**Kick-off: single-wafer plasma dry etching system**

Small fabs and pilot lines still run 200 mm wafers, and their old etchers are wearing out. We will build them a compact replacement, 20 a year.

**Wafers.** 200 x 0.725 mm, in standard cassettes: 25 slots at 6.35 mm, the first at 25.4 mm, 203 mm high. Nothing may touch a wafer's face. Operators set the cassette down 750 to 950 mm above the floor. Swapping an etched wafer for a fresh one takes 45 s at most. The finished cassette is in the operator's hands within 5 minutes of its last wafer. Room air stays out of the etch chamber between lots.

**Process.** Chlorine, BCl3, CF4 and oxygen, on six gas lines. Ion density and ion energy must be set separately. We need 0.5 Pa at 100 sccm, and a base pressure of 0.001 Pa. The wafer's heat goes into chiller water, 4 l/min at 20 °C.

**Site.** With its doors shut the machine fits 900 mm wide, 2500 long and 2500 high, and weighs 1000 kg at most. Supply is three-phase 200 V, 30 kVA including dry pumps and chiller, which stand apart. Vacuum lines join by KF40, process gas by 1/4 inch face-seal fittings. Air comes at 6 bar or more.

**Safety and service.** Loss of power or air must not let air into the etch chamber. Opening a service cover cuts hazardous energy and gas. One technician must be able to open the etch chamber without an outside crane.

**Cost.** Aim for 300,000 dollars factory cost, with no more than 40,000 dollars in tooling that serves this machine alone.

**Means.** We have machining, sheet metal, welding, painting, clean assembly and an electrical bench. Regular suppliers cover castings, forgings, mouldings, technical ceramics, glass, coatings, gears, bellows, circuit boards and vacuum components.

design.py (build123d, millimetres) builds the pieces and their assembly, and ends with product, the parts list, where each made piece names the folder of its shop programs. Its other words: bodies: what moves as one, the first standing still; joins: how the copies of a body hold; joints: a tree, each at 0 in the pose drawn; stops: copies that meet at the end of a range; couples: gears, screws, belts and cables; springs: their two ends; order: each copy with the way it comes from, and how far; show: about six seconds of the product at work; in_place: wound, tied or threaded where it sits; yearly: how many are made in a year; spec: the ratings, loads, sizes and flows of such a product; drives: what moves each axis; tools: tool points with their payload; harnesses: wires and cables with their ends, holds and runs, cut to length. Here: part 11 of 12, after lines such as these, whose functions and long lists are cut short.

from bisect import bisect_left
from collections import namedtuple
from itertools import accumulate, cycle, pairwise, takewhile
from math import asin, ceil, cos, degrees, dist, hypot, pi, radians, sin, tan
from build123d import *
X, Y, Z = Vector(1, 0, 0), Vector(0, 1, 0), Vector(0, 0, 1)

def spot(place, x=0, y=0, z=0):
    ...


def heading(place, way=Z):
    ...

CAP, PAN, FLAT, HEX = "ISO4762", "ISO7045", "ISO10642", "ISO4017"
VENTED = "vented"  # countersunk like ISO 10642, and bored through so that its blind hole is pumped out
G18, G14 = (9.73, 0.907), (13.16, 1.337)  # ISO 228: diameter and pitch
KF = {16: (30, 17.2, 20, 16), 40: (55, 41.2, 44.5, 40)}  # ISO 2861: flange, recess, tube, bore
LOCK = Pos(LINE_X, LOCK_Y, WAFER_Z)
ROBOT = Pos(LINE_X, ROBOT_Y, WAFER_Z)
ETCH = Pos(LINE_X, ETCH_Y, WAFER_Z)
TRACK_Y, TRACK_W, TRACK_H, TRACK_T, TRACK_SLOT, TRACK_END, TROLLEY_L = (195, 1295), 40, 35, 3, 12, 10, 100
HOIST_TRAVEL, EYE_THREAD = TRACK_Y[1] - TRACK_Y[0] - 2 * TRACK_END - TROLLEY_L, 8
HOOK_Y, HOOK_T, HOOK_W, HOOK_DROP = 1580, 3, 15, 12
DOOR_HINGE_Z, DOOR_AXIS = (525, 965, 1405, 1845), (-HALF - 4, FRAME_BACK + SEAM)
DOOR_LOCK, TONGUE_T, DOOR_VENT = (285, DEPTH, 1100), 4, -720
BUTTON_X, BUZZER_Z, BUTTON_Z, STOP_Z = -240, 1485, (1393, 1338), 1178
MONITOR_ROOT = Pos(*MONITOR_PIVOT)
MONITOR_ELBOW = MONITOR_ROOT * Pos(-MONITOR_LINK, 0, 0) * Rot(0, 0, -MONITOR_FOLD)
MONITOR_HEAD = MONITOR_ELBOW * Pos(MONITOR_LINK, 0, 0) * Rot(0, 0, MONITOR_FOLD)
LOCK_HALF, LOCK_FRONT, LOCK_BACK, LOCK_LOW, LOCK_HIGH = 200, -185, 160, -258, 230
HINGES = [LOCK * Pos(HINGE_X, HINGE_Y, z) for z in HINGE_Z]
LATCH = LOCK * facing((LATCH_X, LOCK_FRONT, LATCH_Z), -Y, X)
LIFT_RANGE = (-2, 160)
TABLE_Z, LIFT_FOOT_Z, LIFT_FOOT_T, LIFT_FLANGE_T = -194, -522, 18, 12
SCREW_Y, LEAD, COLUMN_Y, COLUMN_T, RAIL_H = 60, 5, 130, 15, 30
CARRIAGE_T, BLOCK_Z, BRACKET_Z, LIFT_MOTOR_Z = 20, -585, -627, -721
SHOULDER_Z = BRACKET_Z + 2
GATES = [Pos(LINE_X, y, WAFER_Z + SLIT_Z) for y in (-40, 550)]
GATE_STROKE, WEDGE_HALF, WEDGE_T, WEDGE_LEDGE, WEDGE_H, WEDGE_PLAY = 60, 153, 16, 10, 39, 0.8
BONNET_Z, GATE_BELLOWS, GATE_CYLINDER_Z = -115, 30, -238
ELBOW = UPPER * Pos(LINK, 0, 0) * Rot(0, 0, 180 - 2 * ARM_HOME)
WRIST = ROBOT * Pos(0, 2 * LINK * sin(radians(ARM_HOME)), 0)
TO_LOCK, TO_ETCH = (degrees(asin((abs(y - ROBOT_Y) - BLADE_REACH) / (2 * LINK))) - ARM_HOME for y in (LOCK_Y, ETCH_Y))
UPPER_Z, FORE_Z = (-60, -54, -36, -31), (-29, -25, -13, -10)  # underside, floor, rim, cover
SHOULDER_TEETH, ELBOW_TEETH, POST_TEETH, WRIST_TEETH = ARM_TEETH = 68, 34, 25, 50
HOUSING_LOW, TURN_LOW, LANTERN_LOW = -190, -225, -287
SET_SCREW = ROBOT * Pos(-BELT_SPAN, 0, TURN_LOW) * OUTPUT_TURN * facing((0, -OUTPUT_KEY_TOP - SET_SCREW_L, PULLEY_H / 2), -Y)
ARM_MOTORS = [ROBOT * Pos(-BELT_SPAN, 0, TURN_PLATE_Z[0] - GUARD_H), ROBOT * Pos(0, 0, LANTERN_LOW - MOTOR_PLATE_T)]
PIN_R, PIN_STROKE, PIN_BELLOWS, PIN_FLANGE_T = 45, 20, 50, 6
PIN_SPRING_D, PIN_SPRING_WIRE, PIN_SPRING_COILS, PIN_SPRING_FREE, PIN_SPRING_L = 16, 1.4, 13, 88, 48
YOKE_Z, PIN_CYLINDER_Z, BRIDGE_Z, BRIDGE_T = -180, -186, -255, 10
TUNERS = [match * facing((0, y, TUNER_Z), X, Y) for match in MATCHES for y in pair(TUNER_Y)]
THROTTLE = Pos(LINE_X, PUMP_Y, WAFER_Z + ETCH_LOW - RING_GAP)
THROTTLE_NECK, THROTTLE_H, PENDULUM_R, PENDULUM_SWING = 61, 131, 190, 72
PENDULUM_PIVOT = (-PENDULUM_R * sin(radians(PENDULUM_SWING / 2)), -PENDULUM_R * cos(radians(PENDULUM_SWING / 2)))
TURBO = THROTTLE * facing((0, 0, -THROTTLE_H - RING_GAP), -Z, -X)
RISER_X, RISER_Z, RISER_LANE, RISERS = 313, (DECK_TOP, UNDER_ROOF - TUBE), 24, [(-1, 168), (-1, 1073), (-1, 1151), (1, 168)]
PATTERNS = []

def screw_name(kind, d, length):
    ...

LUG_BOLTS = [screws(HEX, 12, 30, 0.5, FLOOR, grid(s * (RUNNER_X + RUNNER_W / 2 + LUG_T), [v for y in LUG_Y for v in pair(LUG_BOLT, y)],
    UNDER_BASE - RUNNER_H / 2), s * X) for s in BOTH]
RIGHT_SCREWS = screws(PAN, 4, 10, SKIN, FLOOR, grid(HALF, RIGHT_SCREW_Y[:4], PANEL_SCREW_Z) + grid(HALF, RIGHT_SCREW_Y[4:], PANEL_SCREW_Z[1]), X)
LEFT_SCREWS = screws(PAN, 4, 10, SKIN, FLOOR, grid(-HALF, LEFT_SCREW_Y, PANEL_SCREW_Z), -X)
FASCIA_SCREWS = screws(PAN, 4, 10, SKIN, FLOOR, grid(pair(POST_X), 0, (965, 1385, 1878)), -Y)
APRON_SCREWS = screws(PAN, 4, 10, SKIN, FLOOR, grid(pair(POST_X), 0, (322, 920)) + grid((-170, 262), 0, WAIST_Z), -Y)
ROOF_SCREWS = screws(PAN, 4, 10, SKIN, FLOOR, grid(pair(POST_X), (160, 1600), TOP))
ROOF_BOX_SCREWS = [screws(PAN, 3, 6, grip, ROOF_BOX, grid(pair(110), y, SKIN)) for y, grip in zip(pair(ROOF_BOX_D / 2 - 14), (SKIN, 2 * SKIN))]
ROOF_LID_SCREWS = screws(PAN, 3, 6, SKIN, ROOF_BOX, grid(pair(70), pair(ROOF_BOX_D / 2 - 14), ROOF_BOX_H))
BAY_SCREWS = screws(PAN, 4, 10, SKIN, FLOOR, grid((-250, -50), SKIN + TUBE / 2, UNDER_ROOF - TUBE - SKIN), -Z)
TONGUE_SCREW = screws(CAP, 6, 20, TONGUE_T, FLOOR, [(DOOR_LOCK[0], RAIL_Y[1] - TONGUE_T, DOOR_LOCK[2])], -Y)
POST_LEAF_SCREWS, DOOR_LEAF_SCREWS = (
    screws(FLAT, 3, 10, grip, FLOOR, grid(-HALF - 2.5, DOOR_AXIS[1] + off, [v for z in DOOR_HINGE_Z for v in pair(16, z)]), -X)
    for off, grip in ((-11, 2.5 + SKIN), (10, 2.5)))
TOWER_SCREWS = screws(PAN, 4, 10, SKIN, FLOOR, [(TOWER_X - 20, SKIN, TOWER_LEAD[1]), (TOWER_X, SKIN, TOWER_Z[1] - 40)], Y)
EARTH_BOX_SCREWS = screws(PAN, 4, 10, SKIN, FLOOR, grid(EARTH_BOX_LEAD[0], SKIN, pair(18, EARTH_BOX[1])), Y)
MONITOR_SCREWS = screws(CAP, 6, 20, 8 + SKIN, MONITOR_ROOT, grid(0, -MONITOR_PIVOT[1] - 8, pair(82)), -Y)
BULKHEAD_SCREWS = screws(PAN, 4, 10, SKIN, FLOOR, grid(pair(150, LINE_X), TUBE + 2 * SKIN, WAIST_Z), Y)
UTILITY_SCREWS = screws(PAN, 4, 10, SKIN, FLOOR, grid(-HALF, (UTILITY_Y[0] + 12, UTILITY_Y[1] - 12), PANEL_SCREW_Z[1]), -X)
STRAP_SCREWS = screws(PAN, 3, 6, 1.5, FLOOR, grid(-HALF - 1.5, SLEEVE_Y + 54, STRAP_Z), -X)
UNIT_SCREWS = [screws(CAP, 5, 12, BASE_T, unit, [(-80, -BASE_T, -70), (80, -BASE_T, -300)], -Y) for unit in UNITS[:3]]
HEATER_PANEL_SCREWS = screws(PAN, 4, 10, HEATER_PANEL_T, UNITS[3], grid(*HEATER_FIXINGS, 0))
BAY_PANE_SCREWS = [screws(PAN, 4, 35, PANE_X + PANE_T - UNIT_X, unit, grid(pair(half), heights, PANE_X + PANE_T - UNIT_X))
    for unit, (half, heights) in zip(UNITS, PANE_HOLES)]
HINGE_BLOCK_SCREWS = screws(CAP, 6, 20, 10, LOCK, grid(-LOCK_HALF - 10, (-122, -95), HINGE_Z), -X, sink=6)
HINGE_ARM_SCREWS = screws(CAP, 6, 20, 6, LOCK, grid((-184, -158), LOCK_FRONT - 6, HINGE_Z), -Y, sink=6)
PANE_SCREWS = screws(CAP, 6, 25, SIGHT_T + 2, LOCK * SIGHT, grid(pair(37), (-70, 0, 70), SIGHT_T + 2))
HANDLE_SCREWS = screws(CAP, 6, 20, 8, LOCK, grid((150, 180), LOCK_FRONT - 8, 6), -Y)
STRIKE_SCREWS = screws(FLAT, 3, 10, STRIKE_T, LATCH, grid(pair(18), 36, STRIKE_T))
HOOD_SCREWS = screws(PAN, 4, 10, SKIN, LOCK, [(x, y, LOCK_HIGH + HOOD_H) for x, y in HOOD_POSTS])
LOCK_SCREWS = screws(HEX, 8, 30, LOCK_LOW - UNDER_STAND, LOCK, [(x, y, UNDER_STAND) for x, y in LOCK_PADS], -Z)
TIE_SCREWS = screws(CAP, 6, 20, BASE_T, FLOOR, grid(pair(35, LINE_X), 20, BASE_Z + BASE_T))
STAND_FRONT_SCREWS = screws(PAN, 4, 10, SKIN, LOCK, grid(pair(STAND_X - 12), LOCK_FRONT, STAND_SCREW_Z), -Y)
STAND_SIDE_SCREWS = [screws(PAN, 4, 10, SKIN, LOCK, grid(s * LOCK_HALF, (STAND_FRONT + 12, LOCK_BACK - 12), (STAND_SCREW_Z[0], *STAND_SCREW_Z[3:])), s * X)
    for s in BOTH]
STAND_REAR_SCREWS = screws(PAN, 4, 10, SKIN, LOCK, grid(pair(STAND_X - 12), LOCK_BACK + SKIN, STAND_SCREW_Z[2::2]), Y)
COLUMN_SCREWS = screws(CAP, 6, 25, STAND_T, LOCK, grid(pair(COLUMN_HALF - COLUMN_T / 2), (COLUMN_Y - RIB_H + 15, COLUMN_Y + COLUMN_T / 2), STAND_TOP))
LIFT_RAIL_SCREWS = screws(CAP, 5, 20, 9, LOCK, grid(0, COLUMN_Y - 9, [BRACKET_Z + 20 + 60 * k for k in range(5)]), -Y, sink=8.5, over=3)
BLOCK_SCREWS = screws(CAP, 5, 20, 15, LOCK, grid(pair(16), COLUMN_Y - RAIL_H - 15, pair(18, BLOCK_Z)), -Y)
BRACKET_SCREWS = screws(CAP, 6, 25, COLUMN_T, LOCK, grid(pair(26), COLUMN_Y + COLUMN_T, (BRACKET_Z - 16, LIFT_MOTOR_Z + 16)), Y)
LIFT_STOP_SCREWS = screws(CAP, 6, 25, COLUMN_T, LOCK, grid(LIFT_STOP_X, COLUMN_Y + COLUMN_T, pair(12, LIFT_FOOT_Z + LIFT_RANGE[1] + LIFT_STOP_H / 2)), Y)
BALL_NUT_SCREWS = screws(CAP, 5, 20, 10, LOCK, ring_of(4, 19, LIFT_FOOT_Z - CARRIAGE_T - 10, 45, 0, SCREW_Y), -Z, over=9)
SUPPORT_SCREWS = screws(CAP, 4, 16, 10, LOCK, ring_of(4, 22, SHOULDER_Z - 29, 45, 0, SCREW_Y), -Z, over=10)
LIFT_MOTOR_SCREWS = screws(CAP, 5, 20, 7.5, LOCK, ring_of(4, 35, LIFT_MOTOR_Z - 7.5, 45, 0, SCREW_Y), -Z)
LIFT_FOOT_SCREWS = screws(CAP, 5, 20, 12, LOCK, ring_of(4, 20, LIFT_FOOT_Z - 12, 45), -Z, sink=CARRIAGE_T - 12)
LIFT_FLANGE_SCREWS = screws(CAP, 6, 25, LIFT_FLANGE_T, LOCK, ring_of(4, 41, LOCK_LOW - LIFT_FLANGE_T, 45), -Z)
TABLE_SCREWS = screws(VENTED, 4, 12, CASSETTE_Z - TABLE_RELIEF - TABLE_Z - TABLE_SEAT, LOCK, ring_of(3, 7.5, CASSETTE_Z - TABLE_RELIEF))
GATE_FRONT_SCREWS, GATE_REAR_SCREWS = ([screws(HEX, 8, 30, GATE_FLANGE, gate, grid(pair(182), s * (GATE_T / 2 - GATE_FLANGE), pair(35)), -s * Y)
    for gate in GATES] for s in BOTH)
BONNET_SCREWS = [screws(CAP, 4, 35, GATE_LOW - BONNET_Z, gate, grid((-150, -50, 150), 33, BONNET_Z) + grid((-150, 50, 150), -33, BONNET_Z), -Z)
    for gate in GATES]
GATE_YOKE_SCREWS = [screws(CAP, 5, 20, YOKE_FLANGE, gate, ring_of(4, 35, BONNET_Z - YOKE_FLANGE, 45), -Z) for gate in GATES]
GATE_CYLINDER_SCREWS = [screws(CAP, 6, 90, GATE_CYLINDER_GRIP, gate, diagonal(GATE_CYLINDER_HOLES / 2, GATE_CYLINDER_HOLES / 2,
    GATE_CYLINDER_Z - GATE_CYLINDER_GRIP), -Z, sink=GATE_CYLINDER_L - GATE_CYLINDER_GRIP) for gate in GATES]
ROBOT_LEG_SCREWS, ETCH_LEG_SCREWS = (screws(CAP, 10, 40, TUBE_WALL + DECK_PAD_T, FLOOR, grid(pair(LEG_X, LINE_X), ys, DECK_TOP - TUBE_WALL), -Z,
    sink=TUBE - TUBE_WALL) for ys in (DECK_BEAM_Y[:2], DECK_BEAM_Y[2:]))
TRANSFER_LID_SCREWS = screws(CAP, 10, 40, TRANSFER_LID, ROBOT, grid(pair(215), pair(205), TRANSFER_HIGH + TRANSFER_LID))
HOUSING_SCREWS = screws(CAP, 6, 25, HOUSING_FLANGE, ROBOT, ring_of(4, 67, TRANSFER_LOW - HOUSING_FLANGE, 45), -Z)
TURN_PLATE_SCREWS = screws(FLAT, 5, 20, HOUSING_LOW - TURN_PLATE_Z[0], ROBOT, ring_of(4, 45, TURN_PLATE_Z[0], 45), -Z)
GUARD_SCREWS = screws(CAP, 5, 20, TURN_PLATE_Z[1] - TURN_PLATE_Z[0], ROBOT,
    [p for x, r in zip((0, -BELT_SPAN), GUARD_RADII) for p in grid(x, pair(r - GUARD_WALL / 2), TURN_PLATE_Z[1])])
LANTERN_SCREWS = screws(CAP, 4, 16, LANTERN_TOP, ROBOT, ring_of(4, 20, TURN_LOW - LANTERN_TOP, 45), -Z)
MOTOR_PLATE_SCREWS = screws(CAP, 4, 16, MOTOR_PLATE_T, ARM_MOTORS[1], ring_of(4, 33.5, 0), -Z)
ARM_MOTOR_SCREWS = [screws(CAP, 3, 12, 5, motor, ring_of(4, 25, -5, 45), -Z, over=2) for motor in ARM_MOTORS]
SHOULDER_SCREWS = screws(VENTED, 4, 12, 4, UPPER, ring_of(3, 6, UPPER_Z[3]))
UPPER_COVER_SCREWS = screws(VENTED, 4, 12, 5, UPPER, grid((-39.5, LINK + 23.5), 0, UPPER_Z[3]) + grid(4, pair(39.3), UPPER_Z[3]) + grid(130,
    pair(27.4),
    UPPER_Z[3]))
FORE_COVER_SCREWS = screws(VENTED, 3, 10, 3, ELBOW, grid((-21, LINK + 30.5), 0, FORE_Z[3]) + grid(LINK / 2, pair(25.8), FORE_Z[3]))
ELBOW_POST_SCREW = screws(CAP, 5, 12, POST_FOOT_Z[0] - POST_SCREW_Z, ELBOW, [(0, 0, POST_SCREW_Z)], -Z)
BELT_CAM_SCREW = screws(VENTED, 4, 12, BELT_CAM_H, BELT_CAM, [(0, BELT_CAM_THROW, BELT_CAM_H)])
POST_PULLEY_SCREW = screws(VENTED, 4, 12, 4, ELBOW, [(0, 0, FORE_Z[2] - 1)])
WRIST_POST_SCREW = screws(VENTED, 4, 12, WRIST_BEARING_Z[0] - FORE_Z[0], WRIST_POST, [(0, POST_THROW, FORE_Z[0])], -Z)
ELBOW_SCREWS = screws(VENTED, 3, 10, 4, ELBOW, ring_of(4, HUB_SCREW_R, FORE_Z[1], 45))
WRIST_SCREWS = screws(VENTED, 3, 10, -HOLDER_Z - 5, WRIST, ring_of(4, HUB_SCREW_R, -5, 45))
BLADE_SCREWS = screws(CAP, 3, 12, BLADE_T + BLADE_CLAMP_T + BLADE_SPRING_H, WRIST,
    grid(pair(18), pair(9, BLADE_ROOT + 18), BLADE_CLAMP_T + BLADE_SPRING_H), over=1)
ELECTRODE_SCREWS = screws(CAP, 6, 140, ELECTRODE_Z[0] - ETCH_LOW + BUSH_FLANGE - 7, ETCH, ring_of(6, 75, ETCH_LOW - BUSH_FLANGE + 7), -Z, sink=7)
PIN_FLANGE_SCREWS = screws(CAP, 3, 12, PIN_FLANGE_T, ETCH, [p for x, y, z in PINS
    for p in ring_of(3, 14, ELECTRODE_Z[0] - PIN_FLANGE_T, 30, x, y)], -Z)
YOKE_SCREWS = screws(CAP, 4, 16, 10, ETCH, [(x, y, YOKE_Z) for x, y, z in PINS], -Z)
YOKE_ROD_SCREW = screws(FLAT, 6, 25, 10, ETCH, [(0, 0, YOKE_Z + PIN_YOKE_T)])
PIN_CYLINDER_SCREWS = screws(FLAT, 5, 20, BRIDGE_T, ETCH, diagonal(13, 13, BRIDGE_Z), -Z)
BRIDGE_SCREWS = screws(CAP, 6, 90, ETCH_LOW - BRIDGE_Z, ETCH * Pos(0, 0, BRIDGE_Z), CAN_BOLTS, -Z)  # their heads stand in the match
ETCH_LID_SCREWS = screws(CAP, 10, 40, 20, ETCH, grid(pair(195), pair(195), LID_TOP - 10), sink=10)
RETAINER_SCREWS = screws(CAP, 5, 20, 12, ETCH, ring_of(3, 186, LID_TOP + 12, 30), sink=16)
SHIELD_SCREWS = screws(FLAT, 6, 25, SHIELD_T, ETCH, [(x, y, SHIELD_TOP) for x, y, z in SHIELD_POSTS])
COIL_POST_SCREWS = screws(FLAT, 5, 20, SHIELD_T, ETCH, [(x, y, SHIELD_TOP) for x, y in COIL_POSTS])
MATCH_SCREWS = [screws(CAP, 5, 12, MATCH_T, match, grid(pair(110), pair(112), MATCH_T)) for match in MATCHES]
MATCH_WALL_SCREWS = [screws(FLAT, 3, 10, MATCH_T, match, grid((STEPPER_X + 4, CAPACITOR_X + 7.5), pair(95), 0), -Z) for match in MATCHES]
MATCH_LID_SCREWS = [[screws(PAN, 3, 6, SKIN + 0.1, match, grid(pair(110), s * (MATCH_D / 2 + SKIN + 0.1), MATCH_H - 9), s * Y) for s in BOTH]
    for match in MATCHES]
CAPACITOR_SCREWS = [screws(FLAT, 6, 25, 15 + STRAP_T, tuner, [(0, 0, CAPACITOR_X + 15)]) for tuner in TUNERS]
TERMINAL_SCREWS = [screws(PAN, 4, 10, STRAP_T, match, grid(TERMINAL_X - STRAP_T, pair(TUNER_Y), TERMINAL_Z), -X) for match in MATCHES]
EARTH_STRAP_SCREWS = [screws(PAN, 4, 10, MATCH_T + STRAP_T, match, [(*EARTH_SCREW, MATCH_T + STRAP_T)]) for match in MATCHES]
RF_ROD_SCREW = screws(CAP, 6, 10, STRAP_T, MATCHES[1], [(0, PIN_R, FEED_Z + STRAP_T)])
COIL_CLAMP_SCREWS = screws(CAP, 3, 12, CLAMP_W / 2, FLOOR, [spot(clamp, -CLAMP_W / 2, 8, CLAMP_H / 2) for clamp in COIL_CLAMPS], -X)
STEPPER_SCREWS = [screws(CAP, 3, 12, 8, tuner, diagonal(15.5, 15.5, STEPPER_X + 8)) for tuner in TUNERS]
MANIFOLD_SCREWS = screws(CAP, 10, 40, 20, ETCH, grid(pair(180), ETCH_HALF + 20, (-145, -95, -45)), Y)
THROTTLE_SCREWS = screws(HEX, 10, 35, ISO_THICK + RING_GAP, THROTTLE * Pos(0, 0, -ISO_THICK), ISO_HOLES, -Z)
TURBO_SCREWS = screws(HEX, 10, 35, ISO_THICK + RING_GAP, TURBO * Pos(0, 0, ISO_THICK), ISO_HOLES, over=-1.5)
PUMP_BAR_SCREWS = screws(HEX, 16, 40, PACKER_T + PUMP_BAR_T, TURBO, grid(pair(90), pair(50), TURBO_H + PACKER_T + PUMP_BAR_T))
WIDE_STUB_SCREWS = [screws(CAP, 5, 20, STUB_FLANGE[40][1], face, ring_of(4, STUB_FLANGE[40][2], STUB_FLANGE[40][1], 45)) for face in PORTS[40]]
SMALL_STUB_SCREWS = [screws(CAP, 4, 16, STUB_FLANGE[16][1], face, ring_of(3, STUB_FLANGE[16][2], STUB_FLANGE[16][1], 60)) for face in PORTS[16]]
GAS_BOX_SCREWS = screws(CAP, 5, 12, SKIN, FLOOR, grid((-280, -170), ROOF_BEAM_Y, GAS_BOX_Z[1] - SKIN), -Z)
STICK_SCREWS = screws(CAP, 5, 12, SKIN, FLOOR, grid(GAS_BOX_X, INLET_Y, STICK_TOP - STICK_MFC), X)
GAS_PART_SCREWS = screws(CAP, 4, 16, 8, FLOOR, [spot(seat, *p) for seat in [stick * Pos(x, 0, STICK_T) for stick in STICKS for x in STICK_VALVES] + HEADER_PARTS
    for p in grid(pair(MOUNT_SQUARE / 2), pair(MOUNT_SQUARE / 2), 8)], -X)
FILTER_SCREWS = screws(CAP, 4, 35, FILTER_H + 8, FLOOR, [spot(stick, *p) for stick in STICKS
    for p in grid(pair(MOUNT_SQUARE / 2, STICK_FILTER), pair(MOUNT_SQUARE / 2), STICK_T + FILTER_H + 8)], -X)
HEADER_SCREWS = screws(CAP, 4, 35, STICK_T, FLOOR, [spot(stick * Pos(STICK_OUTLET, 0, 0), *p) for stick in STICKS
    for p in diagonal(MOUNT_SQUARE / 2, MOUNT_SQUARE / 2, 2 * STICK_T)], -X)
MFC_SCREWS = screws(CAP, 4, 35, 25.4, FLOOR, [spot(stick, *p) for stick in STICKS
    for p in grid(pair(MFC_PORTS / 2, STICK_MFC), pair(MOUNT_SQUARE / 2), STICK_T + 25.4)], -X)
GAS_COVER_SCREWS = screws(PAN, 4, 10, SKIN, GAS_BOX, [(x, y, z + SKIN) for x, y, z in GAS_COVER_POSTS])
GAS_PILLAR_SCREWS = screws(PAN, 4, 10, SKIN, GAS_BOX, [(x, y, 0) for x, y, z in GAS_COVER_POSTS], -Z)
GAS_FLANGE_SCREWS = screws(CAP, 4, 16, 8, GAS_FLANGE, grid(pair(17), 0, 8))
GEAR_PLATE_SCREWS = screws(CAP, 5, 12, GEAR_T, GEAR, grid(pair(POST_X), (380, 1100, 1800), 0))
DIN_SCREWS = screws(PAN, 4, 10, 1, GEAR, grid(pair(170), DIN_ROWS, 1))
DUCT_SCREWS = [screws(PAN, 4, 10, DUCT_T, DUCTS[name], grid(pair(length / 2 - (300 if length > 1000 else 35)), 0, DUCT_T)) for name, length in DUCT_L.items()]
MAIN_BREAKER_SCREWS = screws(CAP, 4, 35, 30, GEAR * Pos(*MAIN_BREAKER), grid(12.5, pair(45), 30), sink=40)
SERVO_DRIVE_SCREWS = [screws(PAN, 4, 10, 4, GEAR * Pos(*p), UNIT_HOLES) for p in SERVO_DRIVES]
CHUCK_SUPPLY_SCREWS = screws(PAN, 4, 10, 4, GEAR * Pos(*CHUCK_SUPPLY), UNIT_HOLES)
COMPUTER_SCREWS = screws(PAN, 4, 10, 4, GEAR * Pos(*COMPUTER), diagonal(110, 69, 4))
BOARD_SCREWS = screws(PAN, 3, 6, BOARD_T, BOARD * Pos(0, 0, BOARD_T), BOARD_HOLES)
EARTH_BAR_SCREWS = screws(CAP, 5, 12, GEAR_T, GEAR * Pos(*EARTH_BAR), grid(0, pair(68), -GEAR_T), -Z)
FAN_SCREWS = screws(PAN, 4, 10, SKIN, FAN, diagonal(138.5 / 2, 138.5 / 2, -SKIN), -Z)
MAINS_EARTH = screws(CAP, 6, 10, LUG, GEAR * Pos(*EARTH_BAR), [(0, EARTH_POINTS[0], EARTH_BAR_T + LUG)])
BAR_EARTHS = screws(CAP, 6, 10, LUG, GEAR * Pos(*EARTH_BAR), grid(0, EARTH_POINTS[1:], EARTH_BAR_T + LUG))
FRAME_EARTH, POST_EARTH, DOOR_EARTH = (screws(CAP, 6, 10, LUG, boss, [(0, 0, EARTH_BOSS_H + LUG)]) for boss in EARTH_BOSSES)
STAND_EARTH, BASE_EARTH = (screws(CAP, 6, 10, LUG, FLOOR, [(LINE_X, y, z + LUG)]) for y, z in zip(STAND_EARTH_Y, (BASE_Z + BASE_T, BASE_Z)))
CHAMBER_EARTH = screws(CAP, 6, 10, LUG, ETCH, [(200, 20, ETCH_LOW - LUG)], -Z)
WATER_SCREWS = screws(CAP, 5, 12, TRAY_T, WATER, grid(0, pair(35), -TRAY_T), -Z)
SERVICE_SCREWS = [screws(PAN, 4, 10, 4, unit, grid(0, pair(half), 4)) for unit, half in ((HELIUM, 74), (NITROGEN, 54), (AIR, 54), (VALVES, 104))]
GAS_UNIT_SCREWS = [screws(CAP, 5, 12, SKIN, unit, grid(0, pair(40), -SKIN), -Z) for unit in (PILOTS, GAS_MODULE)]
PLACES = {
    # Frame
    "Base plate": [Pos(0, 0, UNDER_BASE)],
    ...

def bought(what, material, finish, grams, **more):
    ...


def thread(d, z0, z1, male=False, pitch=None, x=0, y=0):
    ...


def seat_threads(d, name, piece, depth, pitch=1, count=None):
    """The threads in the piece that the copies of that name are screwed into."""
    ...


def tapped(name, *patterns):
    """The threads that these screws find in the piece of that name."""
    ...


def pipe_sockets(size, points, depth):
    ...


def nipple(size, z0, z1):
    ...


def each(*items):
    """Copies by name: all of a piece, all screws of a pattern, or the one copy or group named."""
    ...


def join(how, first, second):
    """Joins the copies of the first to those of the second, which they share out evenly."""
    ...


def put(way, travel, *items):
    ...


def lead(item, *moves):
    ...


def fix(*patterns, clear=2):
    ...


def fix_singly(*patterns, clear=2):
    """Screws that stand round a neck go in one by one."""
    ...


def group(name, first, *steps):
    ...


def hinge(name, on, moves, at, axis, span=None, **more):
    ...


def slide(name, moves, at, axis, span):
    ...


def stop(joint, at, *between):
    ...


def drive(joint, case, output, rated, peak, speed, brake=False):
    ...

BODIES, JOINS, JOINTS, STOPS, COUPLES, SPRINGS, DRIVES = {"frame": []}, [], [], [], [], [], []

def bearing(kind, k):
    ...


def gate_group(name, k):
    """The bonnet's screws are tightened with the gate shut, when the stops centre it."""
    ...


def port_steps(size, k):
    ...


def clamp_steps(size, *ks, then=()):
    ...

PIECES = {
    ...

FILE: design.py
    "Helium controller": bought("wafer backside pressure controller, helium, 0 to 50 mbar, 24 V 5 W", "stainless steel and electronics", "grey paint", 900),
    "Nitrogen regulator": bought("pressure regulator 0.2 to 2 bar on a bracket, with push-in ports", "aluminium", "aluminium", 420),
    "Air regulator": bought("filter regulator 1 to 8 bar on a bracket, with push-in ports and pressure switch 24 V", "aluminium", "aluminium", 580),
    "Valve terminal": bought("valve terminal with two pressure zones, three 5/2 and five 3/2 solenoid valves, 24 V 1 W, separate supply for three coils, "
        "one with regulator plate 0.5 to 6 bar and pilot-operated check plate, push-in 6", "aluminium and plastics", "grey paint", 1100,
        threads=seat_threads(G14[0], "Air dump valve", "Valve terminal", 11, G14[1])),
    "Air dump valve": bought("safety exhaust valve 3/2 with soft start, G1/4, exhausts without current, 24 V 2 W, push-in 8", "aluminium", "aluminium", 240,
        threads=nipple(G14, -9, 0)),
    "Gate restrictor": bought("pilot-operated check valve with one-way air restrictor, G1/8, push-in 6, pilot and branch ports for tube 4", "brass", "nickel", 45,
        threads=nipple(G18, -5, 0)),
    "Pin restrictor": bought("one-way air restrictor M5 for low speeds, meter-out, push-in 6", "brass", "nickel", 9, threads=[thread(5, -4, 0, True)]),
    "Gauge elbow": bought("swivel push-in elbow, inside thread G1/4, for tube 4", "brass", "nickel", 28, threads=pipe_sockets(G14, [(0, 0, 0)], 9)),
    "Pilot terminal": bought("valve terminal, fourteen 3/2 solenoid valves, 24 V 0.4 W, push-in 4", "aluminium and plastics", "grey paint", 520,
        threads=tapped("Pilot terminal", GAS_UNIT_SCREWS[0])),
    "Gas module": bought("Ethernet input and output module, 12 analogue in, 6 analogue out, 14 valves in two separately fed groups of 12 and 2, 24 V",
        "PC V0", "dark grey plastic", 330, threads=tapped("Gas module", GAS_UNIT_SCREWS[1])),
    "Exhaust switch": bought("differential pressure switch G1/4, set to 50 Pa, PNP 24 V, plug M8", "PA6", "black plastic", 95, threads=nipple(G14, -9, 0)),

    **{screw_name(p.kind, p.d, p.length): {"bought": f"{p.kind} M{p.d}x{p.length}", "finish": "blackened steel" if p is PANE_SCREWS else "stainless"}
        for p in PATTERNS if p.kind != VENTED and p is not PUMP_BAR_SCREWS},
    "Hexagon bolt M16x40": {"bought": f"{HEX} M16x40 class 10.9", "finish": "blackened steel"},
    **{screw_name(p.kind, p.d, p.length): bought(f"vented countersunk socket screw M{p.d} x {p.length}, A4", "stainless steel 316", "stainless",
        round(p.d ** 2 * (p.length + p.d) / 180, 1), threads=[thread(p.d, -0.62 * p.d, -p.length, male=True)]) for p in PATTERNS if p.kind == VENTED},
}

# Frame and skin. Tubes are MIG welded, sheets spot or stitch welded.
SILLS, TOP_RAILS, ROOF_BEAMS, TAPPED_BLOCKS = each("Side rail")[:2], each("Side rail")[2:], each("Cross beam")[3:5], each("Tapped block")
FRONT_BEAM, REAR_BEAM, WAIST_BEAM, DECK_BEAMS = *each("Cross beam")[:3], each("Cross beam")[5:]
for piece in ("Runner", "Front post", "Rear post", "Sill prop", "Bay surround", "Front skirt", "Middle skirt", "Rear skirt", *TAPPED_BLOCKS[:4]):
    JOINS += join("weld", piece, "Base plate")
for k, sill, top_rail, props in zip((1, 2), SILLS, TOP_RAILS, (each("Sill prop")[:3], each("Sill prop")[3:])):
    JOINS += [[rail, f"{post}-{k}", "weld"] for rail in (sill, top_rail) for post in ("Front post", "Mid post", "Rear post")]
    JOINS += [[f"Deck rail-{k}", other, "weld"] for other in each(f"Front post-{k}", f"Mid post-{k}", f"Deck prop-{k}", *DECK_BEAMS)]
    JOINS += [[sill, other, "weld"] for other in (f"Deck prop-{k}", *props)]
    JOINS += [[FRONT_BEAM, f"Front post-{k}", "weld"], [WAIST_BEAM, f"Front post-{k}", "weld"], [REAR_BEAM, f"Rear post-{k}", "weld"],
        *[[name, top_rail, "weld"] for name in ROOF_BEAMS], [f"Earth boss-{3 - k}", f"Rear post-{k}", "weld"]]
JOINS += [[f"{sheet}-1", f"Sill prop-{k}", "weld"] for sheet, props in (("Front skirt", (1,)), ("Middle skirt", (1, 2)), ("Rear skirt", (2, 3)),
    ("Bay surround", (4, 5, 6))) for k in props]
JOINS += [[f"Cable rail-{k}", f"{post}-{k}", "weld"] for k in (1, 2) for post in ("Front post", "Deck prop", "Mid post")]
JOINS += [[riser, rail, "weld"] for riser, (side, y) in zip(each("Cable riser"), RISERS)
    for rail in (each("Deck rail")[side > 0], TOP_RAILS[side > 0])]
JOINS += [["Cable rail-3", "Base plate-1", "weld"], *[["Service tray-1", sill, "weld"] for sill in SILLS]]
SERVICE_PANELS = [("Right front panel", X), ("Right middle panel", X), ("Left front panel", -X), ("Left middle panel", -X)]
PANEL_STEPS = []
for k, (panel, way) in enumerate(SERVICE_PANELS):
    stiffeners, pulls = each("Panel stiffener")[2 * k:2 * k + 2], each("Flush pull")[2 * k:2 * k + 2]
    JOINS += [[name, f"{panel}-1", how] for names, how in ((stiffeners, "weld"), (pulls, "snap")) for name in names]
    PANEL_STEPS += [group(panel.lower(), panel, put(-way, 30, *stiffeners), put(way, 30, *pulls)), put(way, 200, "@" + panel.lower())]
DOOR_WELDED = each("Grille-5", "Door stile", "Earth boss-3")
JOINS += [*join("weld", "Anchor lug", "Runner"), *join("rests", "Levelling foot", "Floor plate"), *join("weld", "Bay mask", "Fascia"),
    *join("weld", "Hatch backing", "Fascia"), *join("weld", "Panel hook", "Right rear panel"), *[[name, "Rear door-1", "weld"] for name in DOOR_WELDED]]
JOINS += [[side, wall, "weld"] for side in each("Roof box side") for wall in each("Roof box wall")]
JOINS += [[grille, wall, "weld"] for grille, wall in zip(each("Grille"), each("Roof box wall", "Roof box side"))]
BODIES["rear door"] = each("Rear door", *DOOR_WELDED, "Door leaf", DOOR_LEAF_SCREWS, DOOR_EARTH, "Door lock body", "Barrel nut-5",
    "Isolator handle", "Barrel nut-6")
BODIES["rear door cam"] = each("Door lock plug", "Door lock tongue", TONGUE_SCREW)
JOINTS += [hinge("rear door", "frame", "rear door", (*DOOR_AXIS, DOOR_LOCK[2]), Z, [0, 190], after={"rear lock": 90}, holds_by="hand"),
    hinge("rear lock", "rear door", "rear door cam", DOOR_LOCK, Y, [0, 90], holds_by=["Door lock body-1", "Door lock plug-1"])]
STOPS.append(stop("rear door", 190, "Door leaf-1", "Post leaf-1"))
JOINS += [[pad, DECK_BEAMS[k // 2], "weld"] for k, pad in enumerate(each("Deck pad"))]
JOINS += [*join("weld", "Clip arm", SILLS[0]), *[[name, "Hoist track-1", "weld"] for name in ROOF_BEAMS],
    *[[name, post, "weld"] for name, post in zip(TAPPED_BLOCKS[8:], ("Front post-1", "Rear post-1", "Front post-2", "Rear post-2"))],
    *[["Pump bar-1", sill, "weld"] for sill in SILLS], *join("weld", "Drain pipe", "Base plate"),
    *[[name, "Service tray-1", "weld"] for name in each("Tray end", "Drain pipe")]]
BODIES["hoist"] = each("Hoist trolley")
JOINTS += [{**slide("hoist", "hoist", spot(PLACES["Hoist trolley"][0], z=TRACK_H / 2), Y, [0, HOIST_TRAVEL]), "holds_by": "hand"}]
STOPS += [stop("hoist", at, "Hoist trolley-1", "Hoist track-1") for at in (0, HOIST_TRAVEL)]
FRAME_STEPS = [
    {"put": each("Base plate")}, put(-Z, 40, "Runner"), put(-Z, 50, "Anchor lug"),
    put(Z, 50, "Front post", "Rear post", "Sill prop", *TAPPED_BLOCKS[:4]),
    put(-X, 60, SILLS[0]), put(X, 60, SILLS[1]), put(Z, 50, "Mid post", "Deck prop"), put(-X, 60, "Deck rail-1", TOP_RAILS[0]),
    put(X, 60, "Deck rail-2", TOP_RAILS[1]), put(-Y, 20, "Earth boss-1"), put(Y, 20, "Earth boss-2"),
    put(Z, 50, "Cable rail-3", "Service tray", "Pump bar", *TAPPED_BLOCKS[8:]), put(Z, 200, "Tray end", "Drain pipe"),
    put(X, 60, "Cable rail-1", *each("Cable riser")[:3]), put(-X, 60, "Cable rail-2", "Cable riser-4"),
    put(Z, 1300, *DECK_BEAMS), put(-Y, 60, WAIST_BEAM), put(Z, 60, FRONT_BEAM, REAR_BEAM, *ROOF_BEAMS), lead("Front bulkhead", Y * 20, Z * 1800),
    put(Z, 20, "Deck pad"), put(-Z, 50, "Clip arm"), put(-Z, 50, "Hoist track", "Hoist trolley"),
    *fix(BULKHEAD_SCREWS), put(Y, 20, *each("Grommet")[:2]),
    put(X, 30, "Bay surround"), put(-X, 30, "Front skirt", "Middle skirt", "Rear skirt"),
    put(-Z, 90, *each("Levelling foot")[:4]), *[lead(name, Z * 40, way * 80) for name, way in zip(each("Foot nut"), (-Y, Y, -Y, Y))],
    put(-Z, 20, *each("Floor plate")[:4]), *fix(*LUG_BOLTS),
    *[{"put": each("Panel switch")[k:k + 2], "path": [way * 45, Z * 60, way * -200]} for k, way in ((0, X), (2, -X))]]
ROOF_STEPS = [
    put(Y, 60, "Door switch-1"), put(-X, 50, "Left rear panel"), put(-X, 12, *LEFT_SCREWS.names[8:]),
    group("roof", "Roof", put(-Z, 50, "Cabinet fan"), *fix(FAN_SCREWS), put(Z, 30, "Mains gland"), put(-Z, 30, "Gland nut")),
    put(Z, 100, "@roof"), *fix(ROOF_SCREWS),
    group("roof box", "Roof box wall-1", put(Y, 30, "Grille-1"), put(-X, 30, "Roof box side-1"), put(X, 30, "Roof box side-2"),
        put(Y, 300, "Grille-3", "Grille-4"),
        group("rear wall", "Roof box wall-2", put(-Y, 30, "Grille-2")), put(Y, 40, "@rear wall")),
    put(Z, 50, "@roof box"), *fix(*ROOF_BOX_SCREWS), put(Z, 40, "Roof box lid"), *fix(ROOF_LID_SCREWS), put(Z, 20, "Grommet-7")]
SKIN_STEPS = [
    group("door", "Rear door", put(-Y, 30, "Grille-5", "Door stile", "Earth boss-3"),
        put(Y, 100, "Door lock body", "Door lock plug"), put(Y, 30, "Isolator handle"), put(-Y, 80, "Barrel nut-5", "Barrel nut-6"),
        *[put(-X, 20, a, b) for a, b in zip(each("Post leaf"), each("Door leaf"))], *fix(DOOR_LEAF_SCREWS, DOOR_EARTH)),
    put(Y, 100, "@door"), *fix(POST_LEAF_SCREWS), put(-Y, 20, "Door lock tongue"), *fix(TONGUE_SCREW),
    *PANEL_STEPS, group("right rear panel", "Right rear panel", put(-X, 30, "Panel hook")), lead("@right rear panel", Z * (HOOK_DROP + 2), X * 80),
    *fix(RIGHT_SCREWS), put(-X, 12, *LEFT_SCREWS.names[:8])]

# Fascia, left side and bays
JOINS += [*join("snap", "Hour meter", "Fascia"), *join("clamp", "Sleeve strap", "Cable sleeve")]
for face, case in zip(each("Gauge dial"), each("Supply gauge", "Lock gauge")):
    JOINS += join("glue", face, case)
for piece in ("Wall heat controller", "Line heat controller", "Panel blank"):
    JOINS += join("snap", piece, "Heater panel")
BODIES.update({"monitor inner link": each("Monitor inner link"), "monitor outer link": each("Monitor outer link"),
    "monitor head": each("Monitor head"), "stop button": each("Stop button head")})
JOINTS += [hinge("monitor swing", "frame", "monitor inner link", spot(MONITOR_ROOT), Z, [0, 80],
    holds_by=["Monitor bracket-1", "Monitor inner link-1"]),
    hinge("monitor fold", "monitor inner link", "monitor outer link", spot(MONITOR_ELBOW), -Z, [0, 140],
        holds_by=["Monitor inner link-1", "Monitor outer link-1"]),
    hinge("monitor swivel", "monitor outer link", "monitor head", spot(MONITOR_HEAD), -Z, [0, 120],
        holds_by=["Monitor outer link-1", "Monitor head-1"]),
    slide("emergency stop", "stop button", (BUTTON_X, 0, STOP_Z), Y, [0, 5])]
FASCIA_STEPS = [
    group("bay", "Instrument bay", put(X, 20, "Grommet-10")), put(-Y, 200, "@bay"), *fix(BAY_SCREWS),
    group("fascia", "Fascia", put(Y, 20, "Bay mask", "Hatch backing"), put(-Y, 60, "Hatch", "Buzzer", "Push button", "Hour meter", "Earthing box"),
        put(-Y, 20, "Small grommet-1", "Small grommet-4"),
        put(-Y, 60, "Stop button body", "Stop button head"), put(Y, 60, *each("Barrel nut")[:4]),
        put(-Y, 30, "Tower body", "Blue lens", "Amber lens", "Red lens"),
        put(-Y, 30, "Monitor bracket", "Monitor inner link", "Monitor outer link", "Monitor head"),
        *fix(TOWER_SCREWS, EARTH_BOX_SCREWS, MONITOR_SCREWS)),
    put(-Y, 200, "@fascia"), put(-Y, 200, "Left apron", "Right apron"), *fix(FASCIA_SCREWS, APRON_SCREWS)]
BAY_STEPS = [
    put(X, 500, "Source generator", "Bias generator"), put(X, 420, "Pump controller", "Pump keys"), *fix(*UNIT_SCREWS),
    put(-X, 18, "RF plug-3"), put(-X, 18, "RF plug-4"),
    put(X, 80, "Heater panel"), *fix(HEATER_PANEL_SCREWS), put(X, 60, "Panel blank"), put(X, 130, "Line heat controller"),
    *[put(X, 130, f"Wall heat controller-{k}") for k in (1, 2)],
    put(X, 50, "Pane spacer"), put(X, 30, "Source pane", "Bias pane", "Pump pane", "Heater pane"), *fix(*BAY_PANE_SCREWS)]
UTILITY_STEPS = [
    group("utilities", "Utility plate", put(-X, 40, "Gas inlet"), put(-X, 30, "Supply gauge"), put(-X, 10, *each("Gauge dial")[:2]),
        put(X, 40, "Inlet nut", *each("Gauge nut")[:2]), put(X, 30, "Gauge elbow")),
    put(-X, 60, "@utilities"), *fix(UTILITY_SCREWS)]
SLEEVE_STEPS = [put(-X, 30, "Sleeve strap"), *fix(STRAP_SCREWS), {"put": each("Cable sleeve"), "in_place": "threaded"}]

# Pedestal, lock and lift
JOINS += [*join("weld", "Stand post", "Stand floor"), *join("weld", "Stand post", "Stand top"),
    *[[name, "Stand floor-1", "weld"] for name in TAPPED_BLOCKS[4:8]],
    *join("press", "Hinge pin", "Hinge block"), *join("weld", "Lift bellows", "Lift flange"),
    *join("weld", "Lift foot", "Lift shaft"),
    *join("press", "Support inner rings", "Ball screw"), *join("clamp", "Lift coupling", "Ball screw"),
    *join("clamp", "Lift coupling", "Lift motor shaft"),
    *join("rests", "Cassette", "Lift table"), *[[name, "Cassette-1", "rests"] for name in each("Wafer")[1:]]]
BODIES["lock door"] = each("Lock door", "Hinge arm", "Hinge bush", "Sight O-ring", "Sight pane", "Pane washer", "Door handle", "Strike pad",
    HINGE_ARM_SCREWS, PANE_SCREWS, HANDLE_SCREWS, STRIKE_SCREWS)
BODIES["latch"] = each("Latch")
BODIES["lift"] = each("Lift carriage", "Rail block", "Ball nut", "Lift foot", "Lift shaft", "Lift table", "Cassette", *each("Wafer")[1:],
    BLOCK_SCREWS,
    BALL_NUT_SCREWS, LIFT_FOOT_SCREWS, TABLE_SCREWS)
BODIES["lift screw"] = each("Ball screw", "Support inner rings", "Lift coupling", "Lift motor shaft")
JOINTS += [hinge("latch", "frame", "latch", spot(LATCH), -Y, holds_by=["Latch spring-1", "Latch-1"]),
    hinge("lock door", "frame", "lock door", spot(HINGES[0]), -Z, [0, 90], after={"latch": 180}, holds_by="hand"),
    slide("cassette lift", "lift", spot(LOCK, 0, COLUMN_Y - 15, BLOCK_Z), Z, LIFT_RANGE),
    hinge("lift screw", "frame", "lift screw", spot(LOCK, 0, SCREW_Y, SHOULDER_Z), Z)]
STOPS += [stop("lock door", 0, "Lock door-1", "Lock body-1"), stop("lock door", 90, "Hinge arm-1", "Hinge block-1"),
    stop("cassette lift", LIFT_RANGE[0], "Lift carriage-1", "Lift motor bracket-1"),
    stop("cassette lift", LIFT_RANGE[1], "Lift carriage-1", "Lift stop-1")]
COUPLES += [{"follows": "lift screw", "drive": "cassette lift", "ratio": -360 / LEAD, "between": ["Ball screw-1", "Ball nut-1"], "unit": True}]
SPRINGS += [{"copy": "Lift bellows-1", "from": ["frame", spot(LOCK, z=LOCK_LOW - LIFT_FLANGE_T)],
    "to": ["lift", spot(LOCK, z=LIFT_FOOT_Z + LIFT_FOOT_T)]}]
DRIVES += [drive("cassette lift", "Lift motor-1", "Lift motor shaft-1", 1400, 4200, 50, brake=True)]  # 1.27 N m on a lead of 5, 90%
LOCK_STEPS = [
    group("pedestal", "Stand floor", put(Z, 40, "Stand post", *TAPPED_BLOCKS[4:8]),
        put(-Z, 90, *each("Levelling foot")[4:]), put(Z, 40, *each("Foot nut")[4:]), put(Z, 30, "Stand top"),
        group("lift drive", "Lift column", put(-Y, 60, "Lift motor bracket"), *fix(BRACKET_SCREWS),
            put(-Y, 150, "Lift rail", "Rail block"), put(-Y, 40, *LIFT_RAIL_SCREWS.names[2:]),
            {**put(-Y, 40, *LIFT_RAIL_SCREWS.names[:2]), "aside": {"Rail block-1": Z * 100}},
            {"put": each("Screw support", "Support inner rings"), "path": [Z * -22, Y * -80]}, *fix(SUPPORT_SCREWS),
            put(Z, 60, "Ball screw", "Ball nut"), lead("Lift carriage", Z * 240), *fix_singly(BALL_NUT_SCREWS), *fix(BLOCK_SCREWS),
            put(-Y, 150, "Lift stop"), *fix(LIFT_STOP_SCREWS),
            put(-Z, 70, "Lift coupling"), put(-Z, 40, "Lift motor", "Lift motor shaft"), *fix(LIFT_MOTOR_SCREWS), put(X, 30, "Home sensor-1")),
        put(Y, 220, "@lift drive"), *fix(COLUMN_SCREWS),
        group("lift seal", "Lift shaft", put(-Z, 40, "Lift foot"), put(Z, 340, "Lift bellows"), put(Z, 100, "Lift flange"),
            put(Z, 80, "KF40 stub O-ring-5")),
        put(Z, 280, "@lift seal"), *fix(LIFT_FOOT_SCREWS), put(Z, 20, "Lock pad"), put(Z, 80, "Lock body"), *fix_singly(LOCK_SCREWS),
        *fix_singly(LIFT_FLANGE_SCREWS, clear=10), lead("Lift table", Z * 2, Y * -280), *fix(TABLE_SCREWS, clear=10),
        *port_steps(40, 0), put(-Z, 30, "Angle valve-1"), *clamp_steps(40, 0), *port_steps(16, 0), put(-Z, 30, "Pirani gauge-1"),
        *clamp_steps(16, 0), lead("Vent diffuser-1", Z * 100, Y * -280),
        put(-Z, 40, "Port seal-1"), put(-Z, 40, "Vent valve-1"), put(-X, 10, "KF40 ring-5"), put(-X, 40, "Roughing nipple"), *clamp_steps(40, 4, then=[X * 30]),
        put(-Z, 30, "Door switch-2"), put(Y, 30, "Stand rear cover"), *fix(STAND_REAR_SCREWS), put(Y, 20, *each("Grommet")[2:5])),
    put(-Y, 200, "@pedestal"), put(-Z, 20, *each("Floor plate")[4:]), lead(TIE_SCREWS, Z * 60, Y * -60, X * 400),
    *fix(GATE_FRONT_SCREWS[0]),
    put(Z, 20, "Hood pillar", "Port seal-3", "Port seal-7", "Port seal-9"), put(Z, 20, "Wafer sensor-1", "Wafer sensor-3")]
LOCK_COVER_STEPS = [
    put(-X, 80, "Stand left cover"), put(X, 30, "Stand right cover"), put(-Y, 30, "Stand front cover"), *fix(*STAND_SIDE_SCREWS, STAND_FRONT_SCREWS),
    put(-X, 10, "KF40 ring-6"), put(-X, 20, "Line adaptor"), *clamp_steps(40, 5),
    group("load", "Cassette", put(Y, 200, *each("Wafer")[1:])), lead("@load", Z * 6, Y * -280), put(-Y, 300, "Door O-ring"),
    group("lock door", "Lock door", put(-Y, 20, "Sight O-ring", "Hinge arm", "Strike pad"), put(-Y, 60, "Sight pane", "Door handle"),
        put(-Y, 20, "Pane washer"), put(-Z, 40, "Hinge bush"),
        *fix(HINGE_ARM_SCREWS, PANE_SCREWS, HANDLE_SCREWS, STRIKE_SCREWS)),
    put(-X, 30, "Hinge block"), *fix(HINGE_BLOCK_SCREWS), put(-Y, 200, "@lock door"), put(Z, 50, "Hinge pin"),
    put(-Y, 20, "Latch"), put(-Y, 20, "Latch spring"), put(-Y, 45, "Latch screw"),
    put(Z, 110, "Sensor hood"), *fix(HOOD_SCREWS), put(Z, 20, "Lock gauge"), put(-Y, 10, "Gauge dial-3")]

# Gates and arm
for k, name in enumerate(("lock gate", "etch gate")):
    piston, cylinder = f"Gate piston-{k + 1}", f"Gate cylinder-{k + 1}"
    cones = each("Gate stop")[2 * k:2 * k + 2]
    BODIES[name] = [f"Gate {piece}-{k + 1}" for piece in ("wedge", "stem", "piston", "seal", "nut", "guide")] + cones
    JOINTS.append(slide(name, name, spot(GATES[k], z=GATE_CYLINDER_Z), -Z, [0, GATE_STROKE]))
    STOPS += [stop(name, 0, cones[0], f"Gate body-{k + 1}"), stop(name, GATE_STROKE, piston, cylinder)]
    SPRINGS.append({"copy": f"Gate bellows-{k + 1}", "from": ["frame", spot(GATES[k], z=BONNET_Z)],
        "to": [name, spot(GATES[k], z=BONNET_Z - GATE_BELLOWS)]})
    DRIVES.append(drive(name, cylinder, piston, 1750, 1870, 60))  # at 6 bar
JOINS += [*join("weld", "Gate bellows", "Gate bonnet"), *join("clamp", "Reach coupling", "Reach shaft"),
    *join("clamp", "Reach coupling", "Arm motor output-2"), *join("rests", "Wafer-1", "Blade"), *join("glue", "Gate seal", "Gate wedge"),
    *join("press", "Gate dowel", "Gate body-2"), *join("press", "Gate stop", "Gate wedge"), *join("press", "Gate guide", "Gate stem")]
for piece, seat in (("Turn seal", "Spindle housing"), ("Turn bearing outer", "Spindle housing"), ("Turn bearing inner", "Turn shaft"),
        ("Shoulder pulley", "Turn shaft"), ("Reach seal", "Turn shaft"), ("Reach bearing outer", "Turn shaft"),
        ("Reach bearing inner", "Reach shaft"),
        ("Post pulley", "Elbow post")):
    JOINS += join("press", piece, seat)
for k, where in enumerate(("Elbow", "Elbow", "Wrist", "Wrist"), 1):
    JOINS += [[ring, f"{where} {seat}-1", "press"] for ring, seat in zip(bearing("Arm", k), ("pulley", "post"))]
BODIES["turret"] = each("Turn shaft", "Turn bearing inner", "Bearing spacer", "Turn nut", "Pulley key", "Turn pulley", "Shoulder pulley",
    "Reach seal", "Seal circlip",
    "Reach bearing outer", "Lantern", "Home sensor-3", "Motor plate", "Arm motor-2", LANTERN_SCREWS, MOTOR_PLATE_SCREWS, ARM_MOTOR_SCREWS[1])
BODIES["turn motor"] = each("Arm motor output-1", "Motor pulley", "Set screw")
BODIES["upper arm"] = each("Upper arm", "Upper arm cover", "Reach shaft", "Reach bearing inner", "Reach circlip", "Reach coupling",
    "Arm motor output-2",
    "Elbow post", "Post pulley", "Upper band", *each("Arm bearing inner")[:2], SHOULDER_SCREWS, UPPER_COVER_SCREWS, ELBOW_POST_SCREW,
    POST_PULLEY_SCREW, "Elbow spacer", "Belt cam", BELT_CAM_SCREW)
BODIES["forearm"] = each("Forearm", "Forearm cover", "Elbow pulley", "Wrist post", "Fore band", *each("Arm bearing outer")[:2],
    *each("Arm bearing inner")[2:], FORE_COVER_SCREWS, ELBOW_SCREWS, WRIST_POST_SCREW)
BODIES["hand"] = each("Wrist pulley", "Blade holder", "Blade", "Blade clamp", "Blade spring", "Wafer-1", *each("Arm bearing outer")[2:],
    WRIST_SCREWS, BLADE_SCREWS)
JOINTS += [hinge("arm turn", "frame", "turret", spot(ROBOT, z=HOUSING_LOW), Z, [-10, 190]),
    hinge("turn motor", "frame", "turn motor", spot(ARM_MOTORS[0]), Z),
    # Toward the lock it waits for the lock gate instead
    hinge("arm reach", "turret", "upper arm", spot(ROBOT, z=UPPER_Z[2]), Z, [0, TO_ETCH], after={"etch gate": GATE_STROKE}),
    hinge("elbow", "upper arm", "forearm", spot(ELBOW, z=UPPER_Z[2]), Z, [-2 * TO_ETCH, 0]),
    hinge("wrist", "forearm", "hand", spot(WRIST, z=FORE_Z[2]), Z, [0, TO_ETCH])]
COUPLES += [{"follows": "turn motor", "drive": "arm turn", "between": ["Motor pulley-1", "Turn pulley-1"], "belt": "Turn belt-1"},
    {"follows": "elbow", "drive": "arm reach", "ratio": -SHOULDER_TEETH / ELBOW_TEETH, "between": ["Elbow pulley-1", "Shoulder pulley-1"],
        "belt": "Upper band-1"},
    {"follows": "wrist", "drive": "elbow", "ratio": -POST_TEETH / WRIST_TEETH, "between": ["Wrist pulley-1", "Post pulley-1"],
        "belt": "Fore band-1"}]
# 0.32 N m through 60:1 and 20:1, 90%. The servo drives limit the peaks to what the turn belt and the reach coupling bear.
DRIVES += [drive("arm turn", "Arm motor-1", "Arm motor output-1", 17, 25, 120), drive("arm reach", "Arm motor-2", "Arm motor output-2", 5.8, 10, 90)]

SPINDLE = group("spindle", "Turn shaft",
    put(-Z, 150, *bearing("Turn", 2)), put(-Z, 130, "Bearing spacer"), put(-Z, 60, *bearing("Turn", 1)), put(-Z, 40, "Turn nut"),
    put(X, 10, "Pulley key"),
    group("housing", "Spindle housing", put(-Z, 130, "Turn seal"), put(Z, 30, "Housing O-ring")), put(Z, 170, "@housing"),
    put(Z, 30, "Shoulder pulley"),
    group("reach shaft", "Reach shaft", put(Z, 50, *bearing("Reach", 2)), put(Z, 40, "Reach circlip-2")), put(Z, 240, "@reach shaft"),
    put(-Z, 50, *bearing("Reach", 1)), put(-Z, 40, "Reach circlip-1"), put(Z, 40, "Reach seal"), put(Z, 40, "Seal circlip"),
    put(-Z, 80, "Turn plate"), *fix(TURN_PLATE_SCREWS), put(-Z, 80, "Turn pulley"), put(-Z, 50, "Lantern"), *fix(LANTERN_SCREWS),
    group("turn drive", "Belt guard", put(-Z, 40, "Arm motor-1", "Arm motor output-1"), *fix_singly(ARM_MOTOR_SCREWS[0]), put(Z, 40, "Motor pulley"),
        put(heading(SET_SCREW), 40, "Set screw"), {"put": each("Turn belt"), "in_place": "wound"}),
    put(-Z, 100, "@turn drive"), *fix_singly(GUARD_SCREWS),
    put(-Z, 60, "Reach coupling"), put(-Z, 20, "Motor plate"), *fix(MOTOR_PLATE_SCREWS), put(-Z, 40, "Arm motor-2", "Arm motor output-2"),
    *fix_singly(ARM_MOTOR_SCREWS[1]), put(-Y, 40, "Home sensor-2", "Home sensor-3"))
ARM_STEPS = [
    group("elbow hub", "Elbow pulley", put(-Z, 20, *bearing("Arm", 1)), put(Z, 30, "Elbow spacer"), put(Z, 20, *bearing("Arm", 2)), put(-Z, 50, "Elbow post")),
    group("upper arm", "Upper arm", put(Z, 30, "Belt cam"), *fix(BELT_CAM_SCREW)),
    put(Z, 120, "@upper arm"), put(Z, 120, "@elbow hub"), {"put": each("Upper band"), "in_place": "wound"}, *fix(ELBOW_POST_SCREW, clear=20),
    put(Z, 100, "Upper arm cover"),
    *fix(UPPER_COVER_SCREWS, SHOULDER_SCREWS),
    group("wrist hub", "Wrist pulley", put(-Z, 20, *bearing("Arm", 3)), put(Z, 20, *bearing("Arm", 4)), put(Z, 30, "Wrist post")),
    group("forearm", "Forearm", put(Z, 30, "@wrist hub"), *fix(WRIST_POST_SCREW)),
    put(Z, 100, "@forearm"), *fix(ELBOW_SCREWS), put(Z, 90, "Post pulley"), *fix(POST_PULLEY_SCREW), {"put": each("Fore band"), "in_place": "wound"},
    put(Z, 80, "Forearm cover"), *fix(FORE_COVER_SCREWS), put(Z, 70, "Blade holder"), *fix(WRIST_SCREWS),
    put(Z, 60, "Blade"), put(Z, 60, "Blade clamp"), put(Z, 60, "Blade spring"), *fix(BLADE_SCREWS)]
ROBOT_STEPS = [
    gate_group("etch gate", 1), lead("@etch gate", Y * -10, Z * 200, X * 600), *fix(GATE_REAR_SCREWS[1]),
    group("transfer", "Transfer chamber", put(-Z, 25, "Transfer leg", "Port seal-2", "Port seal-4"),
        put(-Z, 25, "Vent valve-2", "Wafer sensor-2"), SPINDLE, put(-Z, 80, "@spindle"), *fix_singly(HOUSING_SCREWS),
        *ARM_STEPS, put(-Z, 25, "Port seal-5"), put(-Z, 25, "Relief valve-1"), put(Z, 120, "Vent diffuser-2"),
        put(Z, 60, "Wafer-1", "Transfer O-ring"), put(Z, 30, "Transfer lid"), *fix(TRANSFER_LID_SCREWS),
        *port_steps(40, 1), put(-Z, 30, "Angle valve-2"), *clamp_steps(40, 1), *port_steps(16, 1), put(-Z, 30, "Pirani gauge-2"),
        *clamp_steps(16, 1)),
    lead("@transfer", Y * -10, Z * 400, Y * -600), *fix_singly(ROBOT_LEG_SCREWS)[:3], lead(ROBOT_LEG_SCREWS.names[3], Z * -260, X * 400),
    *fix(GATE_FRONT_SCREWS[1]),
    gate_group("lock gate", 0), put(-Y, 100, "@lock gate"), *fix(GATE_REAR_SCREWS[0])]

# Etch chamber, source and pumping. The chuck is bonded with silicone, the pins with ceramic cement.
JOINS += [*join("braze", "Electrode cover", "Electrode"), *join("glue", "Chuck", "Electrode"), *join("glue", "Lift pin", "Pin stem"),
    *join("weld", "Pin bellows", "Pin flange"), *join("rests", "Gas ring", "Etch lid"), *join("rests", "Window", "Etch lid"),
    *join("rests", "Shield ring", "Electrode spacer"), *join("rests", "Focus ring", "Electrode"), *join("snap", "Coil post", "Coil"),
    *join("braze", "Chuck film", "Chuck"), *join("braze", "Chuck face", "Chuck film"), *join("press", "Chuck contact", "Feed sleeve"),
    *join("solder", "RF jack", "Input bar"),
    ["Coil clamp-1", "Output strap-1", "solder"], ["Coil clamp-2", "Earth strap-1", "solder"], *join("clamp", "Coil clamp", "Coil"),
    *[[name, "Bias inductor-1", "solder"] for name in ("Output strap-2", "Rod lug-1")]]
CLAMPED = {40: each("KF40 stub", "Angle valve-1", "Roughing nipple", "Angle valve-2", "Angle valve-3", "Turbo pump", "Angle valve-4", "Foreline tee",
    "Foreline tee"), 16: each("KF16 stub")}
CLAMPED_ON = {40: each(*each("Angle valve")[:3], "Viewport", "Roughing nipple", "Line adaptor", "Roughing hose", "Bypass hose", "Angle valve-4",
    "Foreline tee", "Foreline hose", "Bypass hose"),
    16: each("Pirani gauge", "Capacitance gauge")}
for size in KF:
    JOINS += [[jaw, flange, "clamp"] for flanges in (CLAMPED, CLAMPED_ON) for jaw, flange in zip(each(f"KF{size} clamp nut jaw"), flanges[size])]
BODIES["pins"] = each("Pin yoke", "Pin piston", "Pin stem", "Lift pin", YOKE_SCREWS, YOKE_ROD_SCREW)
BODIES.update({"pendulum": each("Pendulum gate"), "turbo rotor": each("Turbo rotor")})
JOINTS += [slide("lift pins", "pins", spot(ETCH, z=PIN_CYLINDER_Z), Z, [0, PIN_STROKE]),
    hinge("throttle", "frame", "pendulum", spot(THROTTLE, *PENDULUM_PIVOT, -THROTTLE_H), Z, [0, PENDULUM_SWING]),
    hinge("turbo rotor", "frame", "turbo rotor", spot(TURBO, z=230), Z)]
STOPS += [stop("lift pins", at, "Pin piston-1", "Pin cylinder-1") for at in (0, PIN_STROKE)]
SPRINGS += [{"copy": name, "from": ["frame", spot(place, z=PIN_BELLOWS)], "to": ["pins", spot(place)]}
    for name, place in zip(each("Pin bellows"), PLACES["Pin bellows"])]
SPRINGS += [{"copy": name, "from": ["frame", spot(place, z=PIN_SPRING_L)], "to": ["pins", spot(place)]}
    for name, place in zip(each("Pin spring"), PLACES["Pin spring"])]
DRIVES += [drive("lift pins", "Pin cylinder-1", "Pin piston-1", 144, 172, 20), drive("throttle", "Pendulum valve-1", "Pendulum gate-1", 8, 12, 90),
    drive("turbo rotor", "Turbo pump-1", "Turbo rotor-1", 0.17, 0.5, 37800 * 6)]
for k, name in enumerate(("source load", "source tune", "bias load", "bias tune"), 1):
    BODIES[name] = [f"Stepper shaft-{k}", f"Tuner coupling-{k}", f"Capacitor shaft-{k}"]
    JOINS += [[f"Tuner coupling-{k}", f"{shaft} shaft-{k}", "clamp"] for shaft in ("Stepper", "Capacitor")]
    JOINTS.append(hinge(name, "frame", name, spot(TUNERS[k - 1]), X))  # the capacitor's own stops end it after ten turns
    DRIVES.append(drive(name, f"Stepper-{k}", f"Stepper shaft-{k}", 0.4, 0.55, 1440))
